Server operators need the data in a write cache to survive a power failure. When the supply drops, storage controllers and non-volatile memory modules, up to 20 devices, need about a minute to copy their cache to flash. We need a plug-in battery pack that carries them for that minute, recharges from the server, reports its state and can be changed by a fitter during service.

The pack sits in an existing open holder. A slot in the holder's floor at the cable end, 15.2 mm wide, 2 high and 2.5 deep, keeps that end down. At the other end a sprung latch nose, 7.5 mm wide, reaches 1.8 mm over the pack, 21.9 mm above the floor. A fixed block takes the front 4.5 mm of the space from 115 mm along to the cable end, above 23 mm.

The system board's header has twelve 8 A contacts in two rows at 2.5 mm pitch: three positive, three ground, 12 V for charging and five signals.

We assemble battery packs. We have moulding, stamping, machining, welding, electronics, cable and finishing shops, and suppliers of cells, die-cut parts, castings, sheet metal and connectors.

| Item | Target or limit |
|---|---|
| Volume | 300,000 a year |
| Works cost | 22 US dollars at most |
| Output | 80 W for 60 s, within 5.5 to 9 V |
| Full recharge | 3 h at most |
| Space in holder | 140.6 x 21.4 mm |
| Height, without harness | 35 mm at most |
| Mass | 130 g at most |
| Harness free length | 130 to 165 mm |
| Thumb pressing the pack in | 40 N |
| Tug on harness | 25 N |
| Air | 35 °C, about 1.5 m/s |
| Exchange | no tools |
| Housing flammability | UL 94 V0 |
| Battery safety | IEC 62133 |

---

**A minute of power, not an hour of energy**

I size the pack for 96 W, a fifth above the 80 W asked. A minute then takes 96 x 60 / 3600 = 1.6 Wh. That is little energy at a high current, so the cell's current rating matters more than its capacity.

Nickel-metal hydride would also suit a short, high discharge. At 1.2 V a cell, though, the 5.5 V limit takes at least five. Even as AA cells, at about 27 g each, they weigh 135 g, against a limit of 130 g for the whole pack. Lithium-ion wins.

One cell, at 3.0 to 4.2 V, falls below the 5.5 V limit. Three in series reach 12.6 V and exceed 9 V. Two give 6.0 to 8.4 V. At the 6.0 V cut-off the current is 96 / 6 = 16 A, which sizes the whole power path.

I choose standard 18650 cells of 1.5 Ah rated for 20 A. The cost limit decides this. A special flat cell could fill the space better, but it would need its own tooling and a stiffer case around it. Two cells weigh 84 g and hold 10.8 Wh.

**Cells end to end, electronics on top**

The largest 18650 is 18.6 x 65.2 mm. Two side by side are 37.2 mm wide, against 21.4 available. One above the other they are 37.2 mm high, against 35. End to end they take 130.4 mm, which leaves too little length for a board at the end, so it lies above them.

The cells' axis is 9.8 mm above the floor and their crests are at 19.0. The board occupies 21.7 to 22.7 mm. The roof's underside starts at 27.2 and its top is at 29. Two floor rails leave a 7 mm gap under the cells, which hang into it, so no floor thickness is added below them.

**An open frame that holds both ends**

A shrink sleeve would be cheaper than a housing, but it offers nothing to the slot or latch and cannot carry a thumb. A folded steel tray would need insulating from the live strips. I use PC-ABS V0.

Splitting the housing into top and bottom would put the slot's toe in one half and the latch's seat in the other, so the holding force would cross the joint. I split it front and rear instead. The frame carries both:

- The toe is 14.8 mm wide, 1.5 thick and projects 2.2.
- The latch seat is 8 mm wide and 2 deep, with its floor at 21.7 mm.

The frame's front steps back 5 mm from 103.7 mm along, to clear the holder's block as the pack tilts in on its toe. Turned end for end, the pack's full corner meets that block and it cannot go in.

The cells leave only (20.8 - 18.6) / 2 = 1.1 mm a side, so there is no room for screw bosses. The rear cover snaps on with three barbs in the roof and two in the end walls, and a barb on the frame hooks its floor rail. They catch by 0.6 to 0.7 mm. A roof arm 1.1 mm thick and 10.3 mm long from the wall strains by about 1.5 x 1.1 x 0.72 / 10.3² = 1.1% while closing. The barbs are square, so the pack is not meant to be reopened.

**Keeping cell weight off the welds**

Cradles in frame and cover are cut to 18.6 mm, for the largest cell. Flanges 134 mm apart stop the cells endwise. Two of the longest cells with their 2.8 mm gap take 133.2. Four silicone bonds between the cells and the long walls take up the remaining play.

**Sixteen amps through strip**

The end tabs and series link are nickel-plated copper, 8.5 x 0.38 mm. At 16 A that is 16 / 3.23 = 5.0 A/mm², for one minute. Nickel strip has about four times the resistance, so equal loss needs about 1.5 mm thickness. Two layers of that do not fit between the cells.

No welding head reaches faces 2.8 mm apart. The link is therefore laser welded to both cells while they stand side by side, then folded. A 2 mm PC spacer fills the fold, so an end knock passes from cell to cell and not through the welds.

Each tab rises into the board with two 1 mm shoulders. The board rests on these, and the tongue between them is soldered in a slot. Fish-paper rings and polyimide tape separate the positive strips from the cans, which are negative.

**The board and its way out**

The board is four-layer FR4, 133.9 x 18.4 x 1 mm. It carries the fuse, cut-off transistors, gauge, a second protector that blows the fuse, and a 1 A charger. Of its parts the model has only two inductors so far; the others must still be placed under the roof. Foam pads, squeezed by about a third, steady it on the cells. A PC film covers part of its underside.

A connector at the pack end would add a second twelve-way pair to the cost, so the wires are soldered. Three wires a pole carry 16 / 3 = 5.3 A each, under the 8 A of a contact. The roof outlet is open to the rear, so the board slides in with its wires attached.

Epoxy potting surrounds the wires and reaches under the roof. For the tug I take 30 N. It bears on over 50 mm² of roof, so the pressure is under 0.6 MPa.

**Shapes the tools can release**

At this volume moulds and progressive dies pay for themselves.

- **Frame:** the cavity forms the front, the core the inside, and four slides the top, bottom and ends. The inside has 0.5° of draft.
- **Rear cover:** it leaves space on the barb side of each snap arm for a blade of the cavity that forms the back of the barb.
- **Exit cover:** a small moulding, cemented to the roof on two locating pegs.
- **Tabs and link:** one strip thickness, with 0.5 mm inside bend radii.
- **Ring, spacer, film, pads and labels:** flat die-cut pieces.

Cells, thermistors, inductors, wire, plug, tapes, silicone and potting are bought.

**Building from the core outwards**

1. Stick rings on the plus ends, tape the strips and weld the end tabs. Attach the thermistors.
2. Weld the link, fold the cells into line and insert the spacer.
3. Stake the inductors, stick on film and pads, and solder and bundle the wires.
4. Lower the board onto the shoulders and solder tabs and thermistor leads.
5. Lay the silicone, slide the core into the frame from behind and snap on the cover.
6. Cement the exit cover, latch the contacts into the plug and wind the end wrap.
7. Test, pot the wires through a cover window and apply the labels.

**Check against the brief**

| Target | Verdict |
|---|---|
| 300,000 a year | To be tested on the line; twelve soldered wires a pack are the slow step |
| Works cost | Not costed; standard cells, snap closure and soldered wires serve it, but parts, labour and tooling must be summed against 22 dollars before release |
| 80 W for 60 s | To be tested; sized for 96 W |
| 5.5 to 9 V | To be tested: 6.0 to 8.4 V at the cells, less the drop on the way to the plug |
| Recharge in 3 h | To be tested; 1.5 Ah / 1 A = 1.5 h plus the taper |
| State report | To be tested; the data lines run to the plug |
| Holder space | Met: 140 x 20.95 mm with the rear label, within 140.6 x 21.4; the toe enters its slot |
| Height | Met: 31.0 mm over the exit cover, under 35 |
| Mass | Not shown yet: I aimed at 115 g against 130, but the modelled pieces and the wires already come to about 120, of which the cells take 84; the board's other parts must still be added, piece by piece |
| Harness length | Met: about 145 mm, between 130 and 165 |
| 40 N thumb | Open; to be tested once the frame is stiffened, see below |
| 25 N tug | To be tested; potting sized for 30 N |
| 35 °C air | To be tested; see below |
| No tools | Met: slot, latch and plug only |
| UL 94 V0 | To be confirmed: the PC-ABS grade must be rated V0 down to 0.6 mm, where the catch grooves thin the end walls |
| IEC 62133 | To be tested, to its part 2 for lithium cells |

The roof is the weak spot. I take 50 N for the thumb. Cover posts, the front post and a saddle over the right cell support the roof, but its front edge spans a window about 60 mm long. I estimate 3 mm of elastic bending there. The silicone beside the inductors is only 2.3 mm below, so the roof may touch it. This stays open: the frame needs another front post in that window or a stiffer roof edge, and the bending must then be worked out again before the mould is ordered.

Backup loss is an estimated 10 W. Over a minute, 600 J into 84 g of cells at about 0.9 J/gK warms them by 8 K. The frame seals nothing, so the pack relies on clean server air.

design.py (build123d, millimetres) builds the pieces and their assembly, and ends with product, the parts list, where each made piece names the folder of its shop programs. Its other words: bodies: what moves as one, the first standing still; joins: how the copies of a body hold; cables: drawn only; order: each copy with the way it comes from, and how far; set: formed after fitting; part_of: the larger machine; in_place: wound, tied or threaded where it sits; yearly: how many are made in a year; spec: the ratings, loads, sizes and flows of such a product; tools: tool points with their payload.

FILE: design.py
"""Server cache backup battery: two 18650 cells in series, 7.2 V, 10.8 Wh, 96 W."""
from math import acos, copysign, cos, radians, sin, tan

from build123d import *


# Frame; its origin is the lower front corner of the free end
LENGTH, DEPTH, HEIGHT = 140, 20.8, 29
MID_X, MID_Y = LENGTH / 2, DEPTH / 2
WALL, END_WALL, RIB, ROOT_R, DRAFT = 1, 1.5, 1.2, 0.4, 0.5
PLAY, CATCH_PLAY, FIT, RAMP = 0.1, 0.2, 0.3, 0.5  # beside snap arms, behind barbs, above the board; lead-ins
RAIL_Z, LEDGE_Z, ROOF_Z = 9.2, 20.5, 27.2
WINDOW_X, FLANGE = 7, 3  # the flanges stop the cells' ends, with room for two of 65.2
POST_LOW, POST_HIGH, POST_Z, POST_R = 4.2, 6.6, 17, 0.8
STEP_X, STEP_Y = 103.7, 5
SHIELD_X, SHIELD_Z = 114.3, 18.7
SEAT_X, SEAT_Y = 2, 14  # seat of the chassis latch
TOE_OUT, TOE_W, TOE_T = 2.2, 14.8, 1.5  # maker's own chassis slot
NOTCH_X, NOTCH_Y, NOTCH_W, NOTCH_SLANT, NOTCH_H = (1.8, 36.5, 70, 103.5, 138.2), 18, 4.2, 1.3, 4
FLOOR_W, BRIDGE_W, BRIDGE_T = 6.9, 2.2, 1.8  # floor rails, open between them, and the bridge that hooks them together
LEDGE_W, LEDGE_Y, LEDGE_TOP = 1.8, 14.5, 21.5  # board guides
SADDLE_L, SADDLE_Y, SADDLE_Z, GUSSET_Y, GUSSET_Z = 10, (6.2, 7.1), (18, 19), 9, 24.2  # they carry a thumb's load on the roof
CRADLE_X, CRADLE_Z, SEAT_D = (22, 60, 80, 118), 6.5, 18.6  # seats for the largest IEC 61960 18650 cell
OUTLET_W, OUTLET_Y = 15, 16.8  # the harness's way through the roof

# Rear cover
COVER_X, COVER_TOP, SILL_Z, SHELF_T = 1.6, 27.9, 16.5, 1.5
COVER_WINDOWS = ((18, 27), (33, 52), (72.5, 82), (88, 106), (117.2, 135.5))  # the posts between them prop the roof
VENT_X, VENT_Z, VENT_W, VENT_H, VENT_PITCH = (11.5, 58.5), 20.8, 3.6, 1.8, (5.6, 3.3)
PEEP_W, PEEP_H = 3, 8
HOOK_W, HOOK_T, HOOK_TIP, HOOK_Z, CATCH_Y = 6, 1.1, 0.5, 8.5, 9.5
ROOF_HOOKS = (*[(x, HOOK_W) for x in VENT_X], (115.3, 4))  # x and width; label and exit cover hide their catches
ROOF_BARB, END_BARB, BRIDGE_BARB, BARB_L, BARB_LAND = 0.8, 0.7, 0.7, 2, 0.4  # square catches: the pack is not opened again
CATCH_L, GROOVE_X = 2.6, (0.6, 3.2)

# Exit cover
LID_X, LID_Y, LID_L, LID_W, LID_T, LID_R = 124.6, 12.2, 23.8, 12.8, 1.3, (1.5, 4)
LID_FOOT, LID_EDGE, DISH_R, DISH = (9, 11, 0.7), 0.4, 50, 0.3
FOOT_RIM, LID_RIB_L = 0.9, 20
PEG_Y, PEG_D, PEG_L, PEG_PITCH = 14.5, 2, 2.3, 3.6  # the pegs place it on the roof
LID_Z = HEIGHT + LID_FOOT[2]

# Cells and tabs
CELL_D, CELL_L, CELL_Z, CELL_GAP, CELL_R = 18.4, 65, 9.8, 2.8, 0.5
CELL_X = (MID_X - CELL_GAP / 2 - CELL_L, MID_X + CELL_GAP / 2)
CRIMP_X, CRIMP_R, CRIMP = 4.2, 3, 0.3
BUTTON_D, RING_D, RING_BORE, RING_T = 8, 18, 9, 0.2
BOND_L, BOND_Z = 32, (4.5, 8)  # silicone between each cell and both long walls
TAB_W, TAB_T, TAB_R, TAPE = 8.5, 0.38, 0.5, 0.1
RUN_Z = SEAT_D / 2 + TAPE + TAB_T / 2
TAPE_Z = (5, 11.6)  # heights on a tab are taken from the cell's axis
TAB_Y = MID_Y + 0.2  # a little behind the cells' axis, clear of the shield
LEG_Z, WING_Y, WING_Z, SHOULDER = TAB_W / 2, 5, 13.6, 1
FOLD_Y, SPACER_T = 8.5, 2  # unfolded, the link spans two cells that stand side by side
TABS = {  # the cell face that it is welded to, the way and length of its run, the width of its wing
    "plus": (CELL_X[0], 1, 12.4, TAB_W + 2 * SHOULDER),
    "link": (CELL_X[0] + CELL_L, -1, 9, 7),
    "minus": (CELL_X[1] + CELL_L, -1, 32, TAB_W + 2 * SHOULDER)}

# Board and what is stuck to it
BOARD_X, BOARD_Y, BOARD_Z, BOARD_T = (3.8, 137.7), (1.2, 19.6), 21.7, 1
BOARD_TOP, BOARD_STEP = BOARD_Z + BOARD_T, (99, 6.2)
SLOT_W, SLOT_PLAY = 0.7, 0.8
COIL_X, COIL_Y, COIL = (19.6, 29.8), 6, (6.5, 6.9, 1.8)
BEAD_OUT, BEAD_LAP, BEAD_L, BEAD_H, BEAD_R = 1.9, 0.8, 8, 2.2, 1
BARRIER_X, BARRIER = 79, (46, 9, 0.25)  # from the long pad to the minus tab
PAD_X, PAD = 38, (34, 5, 4)  # drawn free; the cell's crest squeezes the foam by a third
SHORT_PAD_X, SHORT_PAD = 78.5, (7, 5, 3.5)  # under the barrier, on the other cell
PATCH_X, PATCH_L, PATCH_Z, PATCH_T = 83, 14.5, (6.7, 1.5), 0.15  # its front and rear edge, above the cell's axis
SENSOR_D, SENSOR_L, SENSOR_TURN = 2, 5, 30  # the beads lie behind the cells' crests, clear of the board
SENSORS = ((86, 78), (47.5, 55.5))  # the gauge's and the charger's thermistor: x of its leads' root and of their holes
SENSOR_ROWS, SENSOR_DRILL = (15.8, 17.4), 0.6
SENSOR_R = (CELL_D + SENSOR_D) / 2

# Labels
CUT_R = 0.5  # corners of die-cut pieces
LABEL_X, LABEL_Y, LABEL_T, LABEL_RIM, LABEL_PLAY, LABEL_CORNER = (2.8, 98.5), (0.8, 20), 0.15, 0.8, 0.2, 1.5
BARCODE_X, BARCODE_Z, BARCODE = 123, 9, (29, 7)

# Harness, 145 long
WATTS, CUT_OFF_VOLTS = 96, 6
AMPS = WATTS / CUT_OFF_VOLTS  # at the end of a discharge, shared by three wires a pole
POWER_D, SIGNAL_D = 1.4, 1  # 20 and 26 AWG
WIRES = [  # along the board and the plug, front and rear row in turn: colour, net, place in the bundle (0 to 8 outside, 9 to 11 inside)
    ("red", "PACK+", 8), ("black", "GND", 0), ("brown", "12V", 11), ("orange", "CHARGE_OFF", 1),
    ("red", "PACK+", 10), ("black", "GND", 9), ("blue", "CHARGING", 6), ("yellow", "SCL", 2),
    ("white", "SDA", 7), ("green", "PRESENT", 3), ("red", "PACK+", 5), ("black", "GND", 4)]
WIRE_X, WIRE_PITCH = 125.6, 1.15
BOARD_ROWS, OUTLET_ROWS, POWER_DRILL, SIGNAL_DRILL = (15.4, 18.2), (19.3, 20.1), 1.2, 0.7  # y of the two rows
POTTING_L, POTTING_Y, POTTING_R = 16, (13, 20.7), 0.8
HARNESS_Y, BUNDLE_R, WRAP_D, WRAP_T = 22, (1.85, 0.7), 5.5, 0.2
MOUTH, MOUTH_PITCH, SEAM_U, SEAM_D = (10.6, 3.6), (0.75, 1.2), 2.8, 0.3
FLARE = [(122.5, 39.2, 123, -170, 1), (117, 45.3, 135, -170, 0.35), (110.6, 51.2, 142, -150, 0.02),  # x, z, heading, twist, spread
         (104.8, 54.9, 152, -130, 0), (98.6, 57.6, 160, -110, 0)]
BAND_L, SLEEVE_L = 10.2, 16
WRAPS = [(72.9, 64.6, 173, -60, BAND_L), (43.5, 64.7, 182, 0, BAND_L), (13.3, 56.5, 208, 40, SLEEVE_L)]  # x, z, heading, twist, length

# Plug: two-row wire-to-board housing, 12 ways at 2.5, for 20 to 26 AWG
PLUG_AT, PLUG_SWING, PLUG_ROLL = (-2, 44.9, 223), 25, 106
PLUG, PLUG_FLANGE = (15.5, 6.8, 9), (17, 8.5, 1.1)
PLUG_PITCH, CAVITY, PIN_HOLE = 2.5, (2, 2, 3), 1
KEY_W, KEY_H, LEAD_IN, LANCE_WINDOW, LANCE_Z = 1, 0.8, 0.2, (1.5, 4, 3.2), 5.8
CAVITIES = [((k // 2 - 2.5) * PLUG_PITCH, (k % 2 - 0.5) * PLUG_PITCH) for k in range(len(WIRES))]

ON_BASE = (Align.CENTER, Align.CENTER, Align.MIN)


def block(x0, x1, y0, y1, z0, z1, taper=0):
    """A block drawn from y0 to y1, which narrows on its way by the taper."""
    with BuildPart() as part:
        with BuildSketch(Plane.XZ.offset(-y0)):
            with Locations(((x0 + x1) / 2, (z0 + z1) / 2)):
                Rectangle(abs(x1 - x0), z1 - z0)
        extrude(amount=y0 - y1, taper=taper)
    return part.part


def room():
    """The inside of the frame, open to the rear and below."""
    with BuildPart() as part:
        add(block(END_WALL, LENGTH - END_WALL, WALL, DEPTH, -WALL, ROOF_Z, -DRAFT))
        fillet(part.edges().filter_by(lambda edge: WALL + PLAY < edge.center().Y < DEPTH - PLAY), ROOT_R)
    return part.part


def guide(x0, x1, y0, y1, z0, z1, face):
    """A rib with a lead-in at its rear end, on its lower (0) or upper (1) face."""
    with BuildPart() as rib:
        add(block(x0, x1, y0, y1, z0, z1, DRAFT))
        chamfer(rib.faces().sort_by(Axis.Y)[-1].edges().filter_by(Axis.X).sort_by(Axis.Z)[face], RAMP)
    return rib.part


def floor_rail(x0, x1, wall, tip):
    """A strip of floor from the inner face of a long wall, with a rounded root."""
    way = 1 if tip > wall else -1
    with BuildPart() as rail:
        with BuildSketch(Plane.YZ.offset(x0)) as section:
            Polygon((wall - way * WALL, 0), (tip, 0), (tip, RIB - FLOOR_W * tan(radians(DRAFT))), (wall, RIB), (wall, 2 * RIB),
                    (wall - way * WALL, 2 * RIB), align=None)
            fillet(section.vertices().sort_by_distance((wall, RIB, 0))[0], ROOT_R)
        extrude(amount=x1 - x0, dir=(1, 0, 0))
    return rail.part


def notch_plan(grow=0):
    with BuildSketch() as plan:
        with Locations(*[(x, NOTCH_Y) for x in NOTCH_X]):
            half, deep = NOTCH_W / 2, DEPTH - NOTCH_Y
            Polygon((-half, 0), (half, 0), (half + NOTCH_SLANT, deep), (-half - NOTCH_SLANT, deep), align=None)
        if grow:
            offset(amount=grow, kind=Kind.INTERSECTION)
    return plan.sketch


def notches():
    """Notches in the upper and lower rear edges; the lower middle one takes the bridge's barb."""
    with BuildPart() as part:
        with BuildSketch(Plane.XY, Plane.XY.offset(HEIGHT - NOTCH_H)):
            add(notch_plan())
        extrude(amount=NOTCH_H)
    return part.part


def rebate():
    """The step in the roof's rear edge that takes the cover's posts."""
    return block(0, LENGTH, DEPTH - WALL, DEPTH, ROOF_Z, COVER_TOP + PLAY)


def cell_seat():
    with BuildPart() as part:
        with BuildSketch(Plane.YZ):
            with Locations((MID_Y, CELL_Z)):
                Circle(SEAT_D / 2)
        extrude(amount=LENGTH)
    return part.part


def label_plan(grow=0):
    with BuildSketch() as plan:
        with Locations((LABEL_X[0] - grow, LABEL_Y[0] - grow)):
            Rectangle(LABEL_X[1] - LABEL_X[0] + 2 * grow, LABEL_Y[1] - LABEL_Y[0] + 2 * grow, align=Align.MIN)
        chamfer(plan.vertices().group_by(Axis.X)[-1].sort_by(Axis.Y)[0], LABEL_CORNER)
        add(notch_plan(LABEL_RIM - grow), mode=Mode.SUBTRACT)
    return plan.sketch


def catch_grooves():
    """The grooves in the end walls, shaped like the cover's barbs; they run in from below."""
    (floor, mouth), catch = GROOVE_X, CATCH_Y + CATCH_PLAY + PLAY
    with BuildPart() as part:
        with BuildSketch():
            Polygon((mouth, catch), (floor, catch), (floor, catch - WALL), (END_WALL, catch - CATCH_L), (mouth, catch - CATCH_L), align=None)
        extrude(amount=HOOK_Z + HOOK_W / 2 + 2 * PLAY, taper=DRAFT)
        mirror(about=Plane.YZ.offset(MID_X))
    return part.part


def bridge():
    """A snap arm between the cells, which rides over the cover's floor rail and drops behind it."""
    catch, low = NOTCH_Y + CATCH_PLAY, RIB + PLAY
    tip, barb, top = catch + BARB_L, low - BRIDGE_BARB, low + BRIDGE_T
    with BuildPart() as arm:
        with BuildSketch(Plane.YZ.offset(MID_X)):
            Polygon((WALL, 0), (FLOOR_W, 0), (FLOOR_W, low), (catch, low), (catch, barb), (catch + BARB_LAND, barb), (tip, low),
                    (tip, top), (WALL, top), align=None)
        extrude(amount=BRIDGE_W, both=True)
        add(block(MID_X - BRIDGE_W / 2, MID_X + BRIDGE_W / 2, WALL, tip, -WALL, top, DRAFT), mode=Mode.INTERSECT)
    return arm.part


def saddle():
    """The shield's foot follows the right cell, under the minus tab: it holds the cell down and props the roof."""
    (heel, toe), (low, high) = SADDLE_Y, SADDLE_Z
    with BuildPart() as foot:
        with BuildSketch(Plane.YZ.offset(SHIELD_X)):
            Polygon((STEP_Y, SHIELD_Z), (heel, low), (toe, low), (toe, high - CATCH_PLAY), (STEP_Y + WALL, high), (STEP_Y, high), align=None)
        extrude(amount=SADDLE_L, dir=(1, 0, 0))
        add(cell_seat(), mode=Mode.SUBTRACT)
    return foot.part


def gusset(x):
    """It joins the roof to the post, above the board's parts."""
    with BuildPart() as rib:
        with BuildSketch(Plane.YZ.offset(x)):
            Polygon((WALL, GUSSET_Z), (GUSSET_Y, ROOF_Z), (GUSSET_Y, HEIGHT - WALL), (WALL, HEIGHT - WALL), align=None)
        extrude(amount=WALL, both=True)
        add(block(x - WALL / 2, x + WALL / 2, WALL, GUSSET_Y, BOARD_TOP, HEIGHT, DRAFT), mode=Mode.INTERSECT)
    return rib.part


def make_frame():
    back = STEP_Y + WALL
    with BuildPart() as frame:
        Box(LENGTH, DEPTH, HEIGHT, align=Align.MIN)
        add(room(), mode=Mode.SUBTRACT)
        # cradles, floor rail and centre rib
        for x in CRADLE_X:
            add(block(x - WALL / 2, x + WALL / 2, WALL, FLOOR_W, WALL / 2, CRADLE_Z, DRAFT))
        add(floor_rail(WALL, LENGTH - WALL, WALL, FLOOR_W))
        add(cell_seat() & block(FLANGE, LENGTH - FLANGE, WALL, DEPTH, 0, RAIL_Z), mode=Mode.SUBTRACT)
        add(guide(MID_X - RIB / 2, MID_X + RIB / 2, WALL, STEP_Y, WALL / 2, LEDGE_TOP, 1))
        # flanges, the wall behind the latch seat, the shield in front of the wires
        add(block(0, FLANGE, WALL, back, RAIL_Z - RIB, HEIGHT - WALL, DRAFT))
        add(block(LENGTH - FLANGE, LENGTH, WALL, back, RAIL_Z - RIB, HEIGHT - WALL, DRAFT))
        add(block(WALL, SEAT_X + RIB, WALL, LEDGE_Y, LEDGE_Z, HEIGHT - WALL, DRAFT))
        add(block(SHIELD_X, LENGTH, STEP_Y, back, SHIELD_Z, HEIGHT))
        add(saddle())
        add([gusset(MID_X + side * (POST_HIGH - WALL) / 2) for side in (-1, 1)])
        # guides below and above the board
        for x0, x1, y in ((WALL, BOARD_X[0] + LEDGE_W, WALL), (BOARD_X[1] - LEDGE_W, LENGTH - WALL, STEP_Y)):
            add(guide(x0, x1, y, LEDGE_Y, LEDGE_Z, LEDGE_TOP, 1))
            add(guide(x0, x1, y, LEDGE_Y, BOARD_TOP + FIT, BOARD_TOP + FIT + RIB, 0))
        # shelves that carry the cover by its end arms; it seats on their ends and in the roof's rebate
        shelf = HOOK_Z - HOOK_W / 2 + PLAY
        for x0, x1 in ((WALL, FLANGE), (LENGTH - FLANGE, LENGTH - WALL)):
            add(guide(x0, x1, WALL, DEPTH - WALL, shelf - SHELF_T, shelf, 1))
        add(rebate(), mode=Mode.SUBTRACT)
        # the two windows
        with BuildSketch(Plane.XZ) as windows:
            low, high, knee = POST_LOW / 2, POST_HIGH / 2, POST_Z + (POST_HIGH - POST_LOW) / 2
            Polygon((FLANGE, RAIL_Z), (MID_X - low, RAIL_Z), (MID_X - low, POST_Z), (MID_X - high, knee), (MID_X - high, ROOF_Z),
                    (WINDOW_X, ROOF_Z), (WINDOW_X, LEDGE_Z), (FLANGE, LEDGE_Z), align=None)
            Polygon((STEP_X, RAIL_Z), (STEP_X, ROOF_Z), (MID_X + high, ROOF_Z), (MID_X + high, knee), (MID_X + low, POST_Z),
                    (MID_X + low, RAIL_Z), align=None)
            fillet(windows.vertices().filter_by(lambda v: abs(v.X - MID_X) < POST_HIGH), POST_R)
        extrude(amount=-WALL, mode=Mode.SUBTRACT)
        # steps at both ends, the gap and the seat for the latch, the toe
        add(block(STEP_X, LENGTH, 0, STEP_Y, RAIL_Z, HEIGHT), mode=Mode.SUBTRACT)
        add(block(0, FLANGE, 0, STEP_Y, RAIL_Z, LEDGE_Z), mode=Mode.SUBTRACT)
        add(block(0, SEAT_X, WALL, STEP_Y, LEDGE_Z, HEIGHT), mode=Mode.SUBTRACT)
        add(block(0, SEAT_X, back, SEAT_Y, BOARD_Z, HEIGHT), mode=Mode.SUBTRACT)
        add(block(LENGTH, LENGTH + TOE_OUT, MID_Y - TOE_W / 2, MID_Y + TOE_W / 2, 0, TOE_T))
        add(notches(), mode=Mode.SUBTRACT)
        add(bridge())
        # roof: harness outlet, peg holes, catches, label recess
        add(block(WIRE_X - OUTLET_W / 2, WIRE_X + OUTLET_W / 2, OUTLET_Y, DEPTH, ROOF_Z, HEIGHT), mode=Mode.SUBTRACT)
        with BuildSketch(Plane.XY.offset(ROOF_Z)):
            with Locations((LID_X - PEG_PITCH / 2, PEG_Y), (LID_X + PEG_PITCH / 2, PEG_Y)):
                Circle(PEG_D / 2 + PLAY)
            for x, width in ROOF_HOOKS:
                with Locations((x, CATCH_Y + CATCH_PLAY - CATCH_L / 2)):
                    Rectangle(width + 2 * FIT, CATCH_L)
        extrude(amount=HEIGHT - ROOF_Z, mode=Mode.SUBTRACT)
        with BuildSketch(Plane.XY.offset(HEIGHT)):
            add(label_plan(LABEL_PLAY))
        extrude(amount=-LABEL_T, mode=Mode.SUBTRACT)
        add(catch_grooves(), mode=Mode.SUBTRACT)
    return frame.part


def hook(barb, width):
    """A tapered snap arm along -y with its barb on top; both faces lean toward the barb, so that it leaves the mould."""
    reach, slope = DEPTH - CATCH_Y, tan(radians(DRAFT))
    tip = reach + BARB_L
    with BuildPart() as arm:
        with BuildSketch(Plane.YZ):
            Polygon((0, 0), (-reach, reach * slope), (-reach, barb + reach * slope), (-reach - BARB_LAND, barb + reach * slope),
                    (-tip, 0), (-tip, -HOOK_TIP), (0, -HOOK_T), align=None)
        extrude(amount=width / 2, both=True)
        with BuildSketch() as plan:
            Trapezoid(width, tip, 90 - DRAFT, rotation=180, align=(Align.CENTER, Align.MIN))
            chamfer(plan.vertices().group_by(Axis.Y)[0], RAMP)
        extrude(amount=2 * HOOK_T, both=True, mode=Mode.INTERSECT)
    return arm.part


def over_hook(width):
    """The room over a snap arm, from its root to the back of its barb."""
    return block(-width / 2, width / 2, 0, CATCH_Y - DEPTH, -HOOK_T / 2, 3 * HOOK_T, DRAFT)


HOOKS = [*[(Location((x, DEPTH, ROOF_Z - PLAY)), ROOF_BARB, width) for x, width in ROOF_HOOKS],
         *[(Location((x, DEPTH, HOOK_Z), (0, turn, 0)), END_BARB, HOOK_W) for x, turn in ((COVER_X, -90), (LENGTH - COVER_X, 90))]]


def make_rear_cover():
    inside = DEPTH - WALL
    with BuildPart() as cover:
        add(block(COVER_X, LENGTH - COVER_X, DEPTH, inside, 0, COVER_TOP))
        add(floor_rail(COVER_X, LENGTH - COVER_X, inside, DEPTH - FLOOR_W)
            & block(COVER_X, LENGTH - COVER_X, inside, DEPTH - FLOOR_W, 0, CELL_Z, DRAFT))
        for x in CRADLE_X:
            add(block(x - WALL / 2, x + WALL / 2, inside, DEPTH - FLOOR_W, WALL / 2, SILL_Z, DRAFT))
        add(cell_seat(), mode=Mode.SUBTRACT)
        with BuildSketch(Plane.XZ.offset(-DEPTH)):
            for x0, x1 in COVER_WINDOWS:
                with Locations((x0, SILL_Z)):
                    Rectangle(x1 - x0, HEIGHT, align=Align.MIN)
            with Locations(*[(x, VENT_Z) for x in VENT_X]):
                with GridLocations(*VENT_PITCH, 2, 3):
                    RectangleRounded(VENT_W, VENT_H, ROOT_R)
            with Locations((MID_X, CELL_Z + WALL)):
                RectangleRounded(PEEP_W, PEEP_H, ROOT_R)
        extrude(amount=WALL, mode=Mode.SUBTRACT)
        add(notches(), mode=Mode.SUBTRACT)
        for place, barb, width in HOOKS:
            with Locations(place):
                add(over_hook(width), mode=Mode.SUBTRACT)
                add(hook(barb, width))
    return cover.part


def make_exit_cover():
    with BuildPart() as lid:
        with BuildSketch() as plate:
            Rectangle(LID_L, LID_W)
            for edge, radius in zip((0, -1), LID_R):
                fillet(plate.vertices().group_by(Axis.Y)[edge], radius)
        extrude(amount=LID_T)
        fillet(lid.edges().group_by(Axis.Z)[-1], LID_EDGE)
        with Locations(Location((0, 0, LID_T - DISH + DISH_R), (90, 0, 0))):
            Sphere(DISH_R, mode=Mode.SUBTRACT)
        with BuildSketch():
            RectangleRounded(*LID_FOOT[:2], FOOT_RIM + ROOT_R)
            offset(amount=-FOOT_RIM, mode=Mode.SUBTRACT)
            SlotOverall(LID_RIB_L, FOOT_RIM)
        extrude(amount=-LID_FOOT[2])
        with BuildSketch():
            with Locations((-PEG_PITCH / 2, PEG_Y - LID_Y), (PEG_PITCH / 2, PEG_Y - LID_Y)):
                Circle(PEG_D / 2)
        extrude(amount=-PEG_L, taper=DRAFT)
        chamfer(lid.edges().group_by(Axis.Z)[0], FIT)
    return lid.part

def make_cell():
    """Flat-top cell along x, plus end at the origin; ring and tape lie on the rim, round the cap."""
    rim = RING_T + TAPE
    with BuildPart() as cell:
        with BuildSketch() as half:
            Polygon((0, 0), (CELL_L, 0), (CELL_L, CELL_D / 2), (rim, CELL_D / 2), (rim, BUTTON_D / 2), (0, BUTTON_D / 2), align=None)
            fillet(half.vertices().group_by(Axis.Y)[-1], CELL_R)
            with Locations((CRIMP_X, CELL_D / 2 + CRIMP_R - CRIMP)):
                Circle(CRIMP_R, mode=Mode.SUBTRACT)
        revolve(axis=Axis.X)
    return cell.part


def make_cell_bond():
    """Silicone between a long wall and the cell, about the cell's axis."""
    with BuildPart() as bond:
        with BuildSketch(Plane.YZ):
            with Locations((WALL - MID_Y, BOND_Z[0] - CELL_Z)):
                Rectangle(CELL_D / 2, BOND_Z[1] - BOND_Z[0], align=Align.MIN)
            Circle(CELL_D / 2, mode=Mode.SUBTRACT)
        extrude(amount=BOND_L / 2, both=True)
    return bond.part


def make_insulating_ring():
    with BuildPart() as ring:
        with BuildSketch():
            Circle(RING_D / 2)
            Circle(RING_BORE / 2, mode=Mode.SUBTRACT)
        extrude(amount=RING_T)
    return ring.part


def wing_x(name):
    """The middle of a tab's wing, from the cell's face."""
    _, way, run, wing = TABS[name]
    return way * (run - wing / 2)


def strip(name, grow=0):
    """A tab from the middle of its cell's face: a leg on the face, a run along the cell, a wing up into the board."""
    _, way, run, wing = TABS[name]
    leg, far = -way * TAB_T / 2, CELL_GAP - TAB_T / 2
    with BuildPart() as part:
        with BuildSketch(Plane.XZ):
            with BuildLine():
                FilletPolyline((way * (run + grow), RUN_Z), (leg, RUN_Z), (leg, -LEG_Z), radius=TAB_R + TAB_T / 2)
            trace(line_width=TAB_T + 2 * grow)
        extrude(amount=TAB_W / 2 + grow, both=True)
        with BuildSketch(Plane.YZ.offset(wing_x(name))):
            with BuildLine():
                FilletPolyline((0, RUN_Z), (WING_Y, RUN_Z), (WING_Y, WING_Z), radius=TAB_R + TAB_T / 2)
            trace(line_width=TAB_T + 2 * grow)
        extrude(amount=wing / 2 + grow, both=True)
        if name == "link":  # the fold to the other cell
            with BuildSketch():
                with BuildLine():
                    FilletPolyline((leg, 0), (leg, FOLD_Y), (far, FOLD_Y), (far, -TAB_W / 2), radius=TAB_R + TAB_T / 2)
                trace(line_width=TAB_T + 2 * grow)
            extrude(amount=LEG_Z + grow, both=True)
    return part.part


def tab(name):
    """The board lies on the wing's two shoulders, and the tongue between them is soldered in its slot."""
    half = TABS[name][3] / 2
    with BuildPart() as part:
        add(strip(name))
        with Locations(*[(wing_x(name) + side * half, WING_Y, BOARD_Z - CELL_Z) for side in (-1, 1)]):
            Box(2 * SHOULDER, 2 * TAB_T, WING_Z, align=ON_BASE, mode=Mode.SUBTRACT)
    return part.part


def make_plus_tab():
    return tab("plus")


def make_series_link():
    return tab("link")


def make_minus_tab():
    return tab("minus")


def make_tab_tape(name):
    """Polyimide from above a tab's welds to just under the board. On the plus tab it laps the ring and runs unbroken round the can's rim."""
    way = TABS[name][1]
    with BuildPart() as tape:
        add(strip(name, TAPE))
        add(block(-LENGTH, LENGTH, -CELL_D, CELL_D, *TAPE_Z), mode=Mode.INTERSECT)
        if name != "plus":  # these legs lie flat on the bottom of their own can
            add(block(0, way * TAB_R, -CELL_D, CELL_D, 0, RUN_Z - TAB_T / 2), mode=Mode.SUBTRACT)
        add(strip(name), mode=Mode.SUBTRACT)
    return tape.part


def make_fold_tape():
    """Polyimide round the link's fold, which lies behind the cover's middle window."""
    with BuildPart() as tape:
        add(strip("link", TAPE))
        add(block(0, CELL_GAP, FOLD_Y - TAB_R, CELL_D, -TAB_W, TAB_W), mode=Mode.INTERSECT)
        add(strip("link"), mode=Mode.SUBTRACT)
    return tape.part


def wire_seat(k):
    """A wire's place in the two staggered rows, in pitches: plus in front, ground behind."""
    return k - (len(WIRES) - 1) / 2, k % 2 - 0.5


WIRE_SIZES = [(POWER_D, POWER_DRILL) if net in ("PACK+", "GND") else (SIGNAL_D, SIGNAL_DRILL) for _, net, _ in WIRES]
WIRE_HOLES = [(WIRE_X + wire_seat(k)[0] * WIRE_PITCH, BOARD_ROWS[k % 2], drill) for k, (_, drill) in enumerate(WIRE_SIZES)]
SENSOR_HOLES = [[(x, y) for y in SENSOR_ROWS] for _, x in SENSORS]
TAB_SLOTS = {name: (x + wing_x(name), TAB_Y + WING_Y, wing - 2 * SHOULDER + SLOT_PLAY) for name, (x, _, _, wing) in TABS.items()}


def board_plan():
    (x0, x1), (y0, y1), (xs, ys) = BOARD_X, BOARD_Y, BOARD_STEP
    with BuildSketch() as plan:
        Polygon((x0, y0), (xs, y0), (xs, ys), (x1, ys), (x1, y1), (x0, y1), align=None)
        fillet(plan.vertices(), 1)
    return plan.sketch


def make_board():
    with BuildPart() as board:
        with BuildSketch():
            add(board_plan())
            for x, y, drill in WIRE_HOLES + [(*at, SENSOR_DRILL) for pair in SENSOR_HOLES for at in pair]:
                with Locations((x, y)):
                    Circle(drill / 2, mode=Mode.SUBTRACT)
            for x, y, length in TAB_SLOTS.values():
                with Locations((x, y)):
                    SlotOverall(length, SLOT_W, mode=Mode.SUBTRACT)
        extrude(amount=BOARD_T)
    return board.part


def make_coil():
    with BuildPart() as coil:
        Box(*COIL, align=ON_BASE)
    return coil.part


def make_bead(width, sides):
    """Silicone that fills the given width beside the coils and laps over them."""
    with BuildPart() as bead:
        with Locations((sum(sides) * BEAD_LAP / 2, 0)):
            Box(width + len(sides) * BEAD_LAP, BEAD_L, BEAD_H, align=ON_BASE)
        fillet(bead.edges().filter_by(lambda edge: edge.center().Z > 0), BEAD_R)
        with Locations(*[(side * (width + COIL[0]) / 2, 0) for side in sides]):
            add(make_coil(), mode=Mode.SUBTRACT)
    return bead.part


def die_cut(length, width, thickness):
    with BuildPart() as part:
        with BuildSketch():
            RectangleRounded(length, width, CUT_R)
        extrude(amount=thickness)
    return part.part


def make_barrier():
    return die_cut(*BARRIER)


def make_pad():
    return die_cut(*PAD)


def make_short_pad():
    return die_cut(*SHORT_PAD)


def make_spacer():
    """It fills the link's fold, so that a knock on the end goes from cell to cell and not through the welds."""
    return die_cut(TAB_W, TAB_W, SPACER_T)


def make_barcode_label():
    return die_cut(*BARCODE, LABEL_T)


def make_rating_label():
    with BuildPart() as label:
        with BuildSketch():
            add(label_plan())
        extrude(amount=LABEL_T)
        fillet(label.edges().filter_by(Axis.Z), CUT_R)
    return label.part


def make_thermistor():
    with BuildPart() as bead:
        with BuildSketch(Plane.YZ):
            Circle(SENSOR_D / 2)
        extrude(amount=SENSOR_L)
        fillet(bead.edges().filter_by(GeomType.CIRCLE), SENSOR_D / 3)
    return bead.part


def make_patch():
    """Cloth tape stretched from the cell over the thermistor."""
    turn = acos((CELL_D - SENSOR_D) / 2 / SENSOR_R)
    with BuildPart() as patch:
        with BuildSketch(Plane.YZ):
            for grow, mode in ((PATCH_T, Mode.ADD), (0, Mode.SUBTRACT)):
                big, small = CELL_D / 2 + grow, SENSOR_D / 2 + grow
                low, high = (big * sin(turn), big * cos(turn)), (small * sin(turn), SENSOR_R + small * cos(turn))
                Polygon(low, high, (-high[0], high[1]), (-low[0], low[1]), rotation=-SENSOR_TURN, align=None, mode=mode)
                Circle(big, mode=mode)
                with PolarLocations(SENSOR_R, 1, 90 - SENSOR_TURN):
                    Circle(small, mode=mode)
            Polygon((-CELL_D, PATCH_Z[0]), (0, PATCH_Z[0]), (0, PATCH_Z[1]), (CELL_D, PATCH_Z[1]), (CELL_D, CELL_D), (-CELL_D, CELL_D),
                    align=None, mode=Mode.INTERSECT)
        extrude(amount=PATCH_L)
    return patch.part


def wire_bend(k):
    """A wire stands square in the board, and swings back to rise behind the exit cover, inside the rear face."""
    x, y, _ = WIRE_HOLES[k]
    return Edge.make_spline([Vector(x, y, BOARD_TOP), Vector(x, OUTLET_ROWS[k % 2], LID_Z)], [Vector(0, 0, 1)] * 2)


def make_strain_relief():
    """Potting round the wires' bends, over their finished joints; it bonds them to the board and the roof."""
    with BuildPart() as potting:
        with BuildSketch(Plane.XY.offset(BOARD_TOP)):
            with Locations((WIRE_X, sum(POTTING_Y) / 2)):
                RectangleRounded(POTTING_L, POTTING_Y[1] - POTTING_Y[0], POTTING_R)
        extrude(amount=HEIGHT - BOARD_TOP)
        add(room(), mode=Mode.INTERSECT)
        for k, (d, _) in enumerate(WIRE_SIZES):
            with BuildSketch(Plane(wire_bend(k) @ 0)):
                Circle(d / 2)
            sweep(path=wire_bend(k), mode=Mode.SUBTRACT)
    return potting.part


def station(x, z, heading):
    """A plane across the harness."""
    a = radians(heading)
    return Plane((x, HARNESS_Y, z), x_dir=(sin(a), 0, -cos(a)), z_dir=(cos(a), 0, sin(a)))


def make_wrap(length):
    with BuildPart() as wrap:
        Cylinder(WRAP_D / 2, length)
        Hole(WRAP_D / 2 - WRAP_T)
    return wrap.part


def make_flared_wrap():
    with BuildPart() as wrap:
        for less, mode in ((0, Mode.ADD), (2 * WRAP_T, Mode.SUBTRACT)):
            for *place, _, spread in FLARE:
                with BuildSketch(station(*place)):
                    SlotOverall(WRAP_D + PLAY + spread * (MOUTH[0] - WRAP_D) - less, WRAP_D + spread * (MOUTH[1] - WRAP_D) - less)
            loft(mode=mode)
        # the seam where the tape laps over itself
        seam = Edge.make_spline([station(*place).from_local_coords((SEAM_U * spread, -(WRAP_D + spread * (MOUTH[1] - WRAP_D)) / 2))
                                 for *place, _, spread in FLARE[:3]])
        with BuildSketch(Plane(seam @ 0, z_dir=seam % 0)):
            Circle(SEAM_D / 2)
        sweep(path=seam)
    return wrap.part


def make_plug():
    """The wires enter at z = 0; two ribs polarise it, and the contacts' lances catch in the windows."""
    _, wide, high = PLUG
    with BuildPart() as plug:
        Box(*PLUG, align=ON_BASE)
        with Locations((-PLUG_PITCH, wide / 2), (PLUG_PITCH, wide / 2)):
            Box(KEY_W, 2 * KEY_H, high, align=ON_BASE)
        chamfer(plug.edges().group_by(Axis.Z)[-1], LEAD_IN)
        Box(*PLUG_FLANGE, align=ON_BASE)
        with Locations(*CAVITIES):
            Box(*CAVITY, align=ON_BASE, mode=Mode.SUBTRACT)
            Box(PIN_HOLE, PIN_HOLE, high, align=ON_BASE, mode=Mode.SUBTRACT)
        with Locations(*[(x, copysign(wide / 2, y), LANCE_Z) for x, y in CAVITIES]):
            Box(*LANCE_WINDOW, mode=Mode.SUBTRACT)
    return plug.part


PLUG_PLACE = station(*PLUG_AT).location * Rot(PLUG_SWING, 0, PLUG_ROLL)
SENSOR_PLACES = [Location((x, MID_Y, CELL_Z), (-SENSOR_TURN, 0, 0 if x > holes else 180)) * Pos(0, 0, SENSOR_R) for x, holes in SENSORS]


def bundle_seat(place, twist):
    radius, angle = (BUNDLE_R[0], 40 * place) if place < 9 else (BUNDLE_R[1], 120 * place)
    return Vector(radius, 0).rotate(Axis.Z, -angle - twist)


def harness_wire(k):
    """From its hole in the board through the strain relief and the wraps to its contact."""
    (colour, _, place), (along, row), bend = WIRES[k], wire_seat(k), wire_bend(k)
    in_row = Vector(along * MOUTH_PITCH[0], row * MOUTH_PITCH[1])
    path = [(bend @ t, bend % t) for t in (0, 0.5, 1)]
    stops = [(station(*at), in_row * spread + bundle_seat(place, twist) * (1 - spread)) for *at, twist, spread in FLARE]
    stops += [(station(*at).offset(end * length / 2), bundle_seat(place, twist)) for *at, twist, length in WRAPS for end in (-1, 1)]
    stops += [(Plane(PLUG_PLACE).offset(z), Vector(CAVITIES[k])) for z in (0, CAVITY[2])]
    path += [(plane.from_local_coords(seat), plane.z_dir) for plane, seat in stops]
    return {"d": WIRE_SIZES[k][0], "finish": f"{colour} plastic", "through": [["pack", list(at), list(way)] for at, way in path]}


def sensor_lead(place, hole):
    bead = Plane(place)
    root = bead.origin + Vector(0, copysign(SENSOR_D / 6, hole[1] - sum(SENSOR_ROWS) / 2), 0)
    return {"d": 0.5, "finish": "black plastic", "through": [
        *[["pack", list(root - bead.x_dir * far), list(-bead.x_dir)] for far in (0, 4)], ["pack", [*hole, BOARD_Z], [0, 0, 1]]]}


if __name__ == "__main__":
    on_cell = {name: Location((x, TAB_Y, CELL_Z)) for name, (x, *_) in TABS.items()}
    cell, ring, coil = make_cell(), make_insulating_ring(), make_coil()
    side_bead, band, bond, sensor = make_bead(BEAD_OUT, [1]), make_wrap(BAND_L), make_cell_bond(), make_thermistor()
    bond_x = (sum(CRADLE_X[:2]) / 2, sum(CRADLE_X[2:]) / 2)
    bead_x, coil_mid = (COIL[0] + BEAD_OUT) / 2, sum(COIL_X) / 2
    assembly = Compound(children=[
        Location((0, 0, 0)) * make_frame(),  # Frame-1
        Location((0, 0, 0)) * make_rear_cover(),  # Rear cover-1
        Location((LID_X, LID_Y, LID_Z)) * make_exit_cover(),  # Exit cover-1
        *[Location((x, MID_Y, CELL_Z)) * cell for x in CELL_X],  # Cell
        *[Location((x, MID_Y, CELL_Z), (0, 0, turn)) * bond for turn in (0, 180) for x in bond_x],  # Cell bond
        *[Location((x + TAPE, MID_Y, CELL_Z), (0, 90, 0)) * ring for x in CELL_X],  # Insulating ring
        on_cell["plus"] * make_plus_tab(),  # Plus tab-1
        on_cell["link"] * make_series_link(),  # Series link-1
        on_cell["minus"] * make_minus_tab(),  # Minus tab-1
        on_cell["plus"] * make_tab_tape("plus"),  # Plus tape-1
        on_cell["link"] * make_tab_tape("link"),  # Link tape-1
        on_cell["minus"] * make_tab_tape("minus"),  # Minus tape-1
        on_cell["link"] * make_fold_tape(),  # Fold tape-1
        Location((MID_X - SPACER_T / 2, TAB_Y, CELL_Z), (0, 90, 0)) * make_spacer(),  # Spacer-1
        *[place * sensor for place in SENSOR_PLACES],  # Thermistor
        Location((PATCH_X, MID_Y, CELL_Z)) * make_patch(),  # Patch-1
        Location((0, 0, BOARD_Z)) * make_board(),  # Board-1
        *[Location((x, COIL_Y, BOARD_TOP)) * coil for x in COIL_X],  # Coil
        Location((COIL_X[0] - bead_x, COIL_Y, BOARD_TOP)) * side_bead,  # Side bead-1
        Location((COIL_X[1] + bead_x, COIL_Y, BOARD_TOP), (0, 0, 180)) * side_bead,  # Side bead-2
        Location((coil_mid, COIL_Y, BOARD_TOP)) * make_bead(COIL_X[1] - COIL_X[0] - COIL[0], [-1, 1]),  # Middle bead-1
        Location((BARRIER_X, MID_Y, BOARD_Z - BARRIER[2])) * make_barrier(),  # Barrier-1
        Location((PAD_X, MID_Y, BOARD_Z - PAD[2])) * make_pad(),  # Pad-1
        Location((SHORT_PAD_X, MID_Y, BOARD_Z - BARRIER[2] - SHORT_PAD[2])) * make_short_pad(),  # Short pad-1
        Location((0, 0, 0)) * make_strain_relief(),  # Strain relief-1
        Location((0, 0, 0)) * make_flared_wrap(),  # Flared wrap-1
        *[station(*wrap[:3]).location * band for wrap in WRAPS[:2]],  # Short wrap
        station(*WRAPS[2][:3]).location * make_wrap(SLEEVE_L),  # End wrap-1
        PLUG_PLACE * make_plug(),  # Plug-1
        Location((0, 0, HEIGHT - LABEL_T)) * make_rating_label(),  # Rating label-1
        Location((BARCODE_X, DEPTH, BARCODE_Z), (-90, 0, 0)) * make_barcode_label(),  # Barcode label-1
    ])

UP, REAR = [0, 0, 1], [0, 1, 0]
HOUSING = {"material": "PC-ABS V0", "finish": "#22232b plastic"}
STRIP = {"material": "copper", "finish": "nickel"}  # the strip comes nickel plated
FOAM = {"material": "foam", "finish": "#d0d4e0 plastic"}  # a soft flame-retardant grade
POLYIMIDE = {"bought": "polyimide tape 0.1 thick, cut to length", "material": "polyimide", "finish": "#a06a10 plastic"}
CLOTH_TAPE = {"bought": "acetate cloth tape, cut to length", "material": "fabric", "finish": "#202026 fabric"}
STAKING = {"bought": "neutral-cure silicone adhesive, UL 94 V0", "material": "silicone", "finish": "#e4e0d0 plastic"}

product = {
    "name": "Server cache backup battery, 96 W",
    "yearly": 300000,
    "part_of": "rack server",
    "pieces": {
        "Frame": {"folder": "frame", **HOUSING},
        "Rear cover": {"folder": "rear_cover", **HOUSING},
        "Exit cover": {"folder": "exit_cover", **HOUSING},
        "Plus tab": {"folder": "plus_tab", **STRIP},
        "Series link": {"folder": "series_link", "set": True, **STRIP},  # folded after welding
        "Minus tab": {"folder": "minus_tab", **STRIP},
        "Board": {"folder": "board", "material": "FR4", "finish": "#2f5f4c plastic"},
        "Insulating ring": {"folder": "insulating_ring", "material": "card", "finish": "green card"},  # fish paper
        "Spacer": {"folder": "spacer", "material": "PC V0", "finish": "black plastic"},
        "Barrier": {"folder": "barrier", "material": "PC V0", "finish": "black plastic"},
        "Pad": {"folder": "pad", **FOAM},
        "Short pad": {"folder": "short_pad", **FOAM},
        "Rating label": {"folder": "rating_label", "material": "PET", "finish": "#48a4d0 plastic"},
        "Barcode label": {"folder": "barcode_label", "material": "PET", "finish": "white plastic"},
        "Cell": {"bought": "lithium-ion cell 18650 flat top, 3.6 V 1.5 Ah, 20 A", "material": "nickel-plated steel", "finish": "#2c9ce4 plastic", "grams": 42},
        "Thermistor": {"bought": "NTC thermistor 10k with leads", "finish": "black plastic"},
        "Coil": {"bought": "moulded inductor 2525, 6.8 uH 2 A", "finish": "#2a2a30 plastic", "grams": 0.5},
        "Plus tape": POLYIMIDE, "Link tape": POLYIMIDE, "Minus tape": POLYIMIDE, "Fold tape": POLYIMIDE,
        "Patch": CLOTH_TAPE, "Flared wrap": CLOTH_TAPE, "Short wrap": CLOTH_TAPE, "End wrap": CLOTH_TAPE,
        "Side bead": STAKING, "Middle bead": STAKING, "Cell bond": STAKING,
        "Strain relief": {"bought": "epoxy potting paste, UL 94 V0", "material": "epoxy", "finish": "black plastic"},
        "Plug": {"bought": "wire-to-board plug 2 x 6, 2.5 mm pitch, with 12 crimp contacts of 8 A", "material": "PA6 V0", "finish": "white plastic"}},
    "bodies": {"pack": ["Frame-1"]},
    "joins": [
        ["Rear cover-1", "Frame-1", "snap"],  # five barbs of the cover and one of the frame
        ["Exit cover-1", "Frame-1", "glue"],  # solvent cement on foot and pegs
        ["Plus tab-1", "Cell-1", "weld"], ["Series link-1", "Cell-1", "weld"],  # laser welds
        ["Series link-1", "Cell-2", "weld"], ["Minus tab-1", "Cell-2", "weld"],
        *[[copy, "Board-1", "solder"] for copy in ("Plus tab-1", "Series link-1", "Minus tab-1", "Coil-1", "Coil-2")],
        *[[copy, "Board-1", "glue"] for copy in ("Side bead-1", "Side bead-2", "Middle bead-1", "Barrier-1", "Pad-1")],
        ["Short pad-1", "Barrier-1", "glue"], ["Strain relief-1", "Board-1", "glue"], ["Strain relief-1", "Frame-1", "glue"],
        *[[f"Cell bond-{k}", copy, "glue"] for copy, bonds in (
            ("Frame-1", (1, 2)), ("Rear cover-1", (3, 4)), ("Cell-1", (1, 3)), ("Cell-2", (2, 4))) for k in bonds],
        ["Insulating ring-1", "Cell-1", "glue"], ["Insulating ring-2", "Cell-2", "glue"],
        ["Plus tape-1", "Plus tab-1", "glue"], ["Link tape-1", "Series link-1", "glue"], ["Minus tape-1", "Minus tab-1", "glue"],
        ["Fold tape-1", "Series link-1", "glue"], ["Spacer-1", "Series link-1", "glue"],
        ["Patch-1", "Cell-2", "glue"], ["Thermistor-1", "Patch-1", "glue"],
        ["Thermistor-2", "Cell-1", "glue"],  # heat-conducting glue
        ["Rating label-1", "Frame-1", "glue"], ["Barcode label-1", "Rear cover-1", "glue"]],  # the labels' own pressure-sensitive adhesive
    # the wires are soldered in the board and crimped in the plug, and the wraps stick to them
    "cables": [*[harness_wire(k) for k in range(len(WIRES))],
               *[sensor_lead(place, hole) for place, pair in zip(SENSOR_PLACES, SENSOR_HOLES) for hole in pair]],

    "order": [
        {"group": "board", "steps": [
            {"put": ["Board-1"]},
            {"put": ["Coil-1", "Coil-2"], "from": UP, "travel": 10},
            {"put": ["Side bead-1", "Side bead-2", "Middle bead-1"], "in_place": "poured"},
            {"put": ["Barrier-1", "Pad-1"], "from": [0, 0, -1], "travel": 10},
            {"put": ["Short pad-1"], "from": [0, 0, -1], "travel": 10},
            # the wires come crimped; their tinned ends are soldered square in the open board, inspected, bent back and bundled
            {"put": ["Flared wrap-1", "Short wrap-1", "Short wrap-2"], "in_place": "wound"}]},
        *[{"group": name, "steps": [{"put": [copy]}, {"put": tapes, "in_place": "wound"}]} for name, copy, tapes in (
            ("plus", "Plus tab-1", ["Plus tape-1"]), ("link", "Series link-1", ["Link tape-1", "Fold tape-1"]),
            ("minus", "Minus tab-1", ["Minus tape-1"]))],
        {"group": "right cell", "steps": [
            {"put": ["Cell-2"]},
            {"put": ["Insulating ring-2"], "from": [-1, 0, 0], "travel": 10},
            {"put": ["@minus"], "from": [1, 0, 0], "travel": 40},
            {"put": ["@link"], "from": [-1, 0, 0], "travel": 10},
            {"put": ["Thermistor-1"], "from": UP, "travel": 10},
            {"put": ["Patch-1"], "from": UP, "travel": 10}]},
        {"group": "core", "steps": [
            {"put": ["Cell-1"]},
            {"put": ["Insulating ring-1"], "from": [-1, 0, 0], "travel": 10},
            {"put": ["@plus"], "from": [-1, 0, 0], "travel": 20},
            {"put": ["Thermistor-2"], "from": UP, "travel": 10},
            # the link is welded flat to the cells side by side and folded over a jig's blade, whose place the spacer then takes
            {"put": ["@right cell"], "from": [1, 0, 0], "travel": 20},
            {"put": ["Spacer-1"], "from": [0, -1, 0], "travel": 15},
            {"put": ["@board"], "from": UP, "travel": 15}]},  # it lies on the tabs' shoulders, and is soldered in the order minus, link, plus
        {"group": "cover", "steps": [{"put": ["Rear cover-1"]}, {"put": ["Cell bond-3", "Cell bond-4"], "in_place": "poured"}]},
        {"put": ["Frame-1"]},
        {"put": ["Cell bond-1", "Cell bond-2"], "in_place": "poured"},
        {"put": ["@core"], "from": REAR, "travel": 30},
        {"put": ["@cover"], "from": REAR, "travel": 20},
        {"put": ["Exit cover-1"], "from": UP, "travel": 10},
        # the contacts latch in the housing; they are dead until then, as the gauge keeps both transistors off until the final test wakes it
        {"put": ["Plug-1"], "from": list(Plane(PLUG_PLACE).z_dir), "travel": 20},
        {"put": ["End wrap-1"], "in_place": "wound"},
        {"put": ["Strain relief-1"], "in_place": "poured"},  # through the cover's window, after the final test
        {"put": ["Rating label-1"], "from": UP, "travel": 10},
        {"put": ["Barcode label-1"], "from": REAR, "travel": 10}],
    "spec": {
        "volts": 7.2, "watts": WATTS, "grams": 115,
        "amps": {"Plus tab-1": AMPS, "Series link-1": AMPS, "Minus tab-1": AMPS},  # the link's narrow wing is only the centre tap
        "loads": [  # for a moment each: a thumb that presses the pack in, and a tug on the harness
            *[{"on": "Frame-1", "newtons": 50, "way": [0, 0, -1], "at": [x, MID_Y, HEIGHT]} for x in (LENGTH / 4, 3 * LENGTH / 4)],
            {"on": "Strain relief-1", "newtons": 30, "way": UP, "at": [WIRE_X, OUTLET_ROWS[0], ROOF_Z]}],
        # unplugged and freed from the chassis's own latch, the pack tilts up about its toe and is then drawn out
        "swap": {"pull": UP, "grip": "Frame-1", "tools": False}},
}
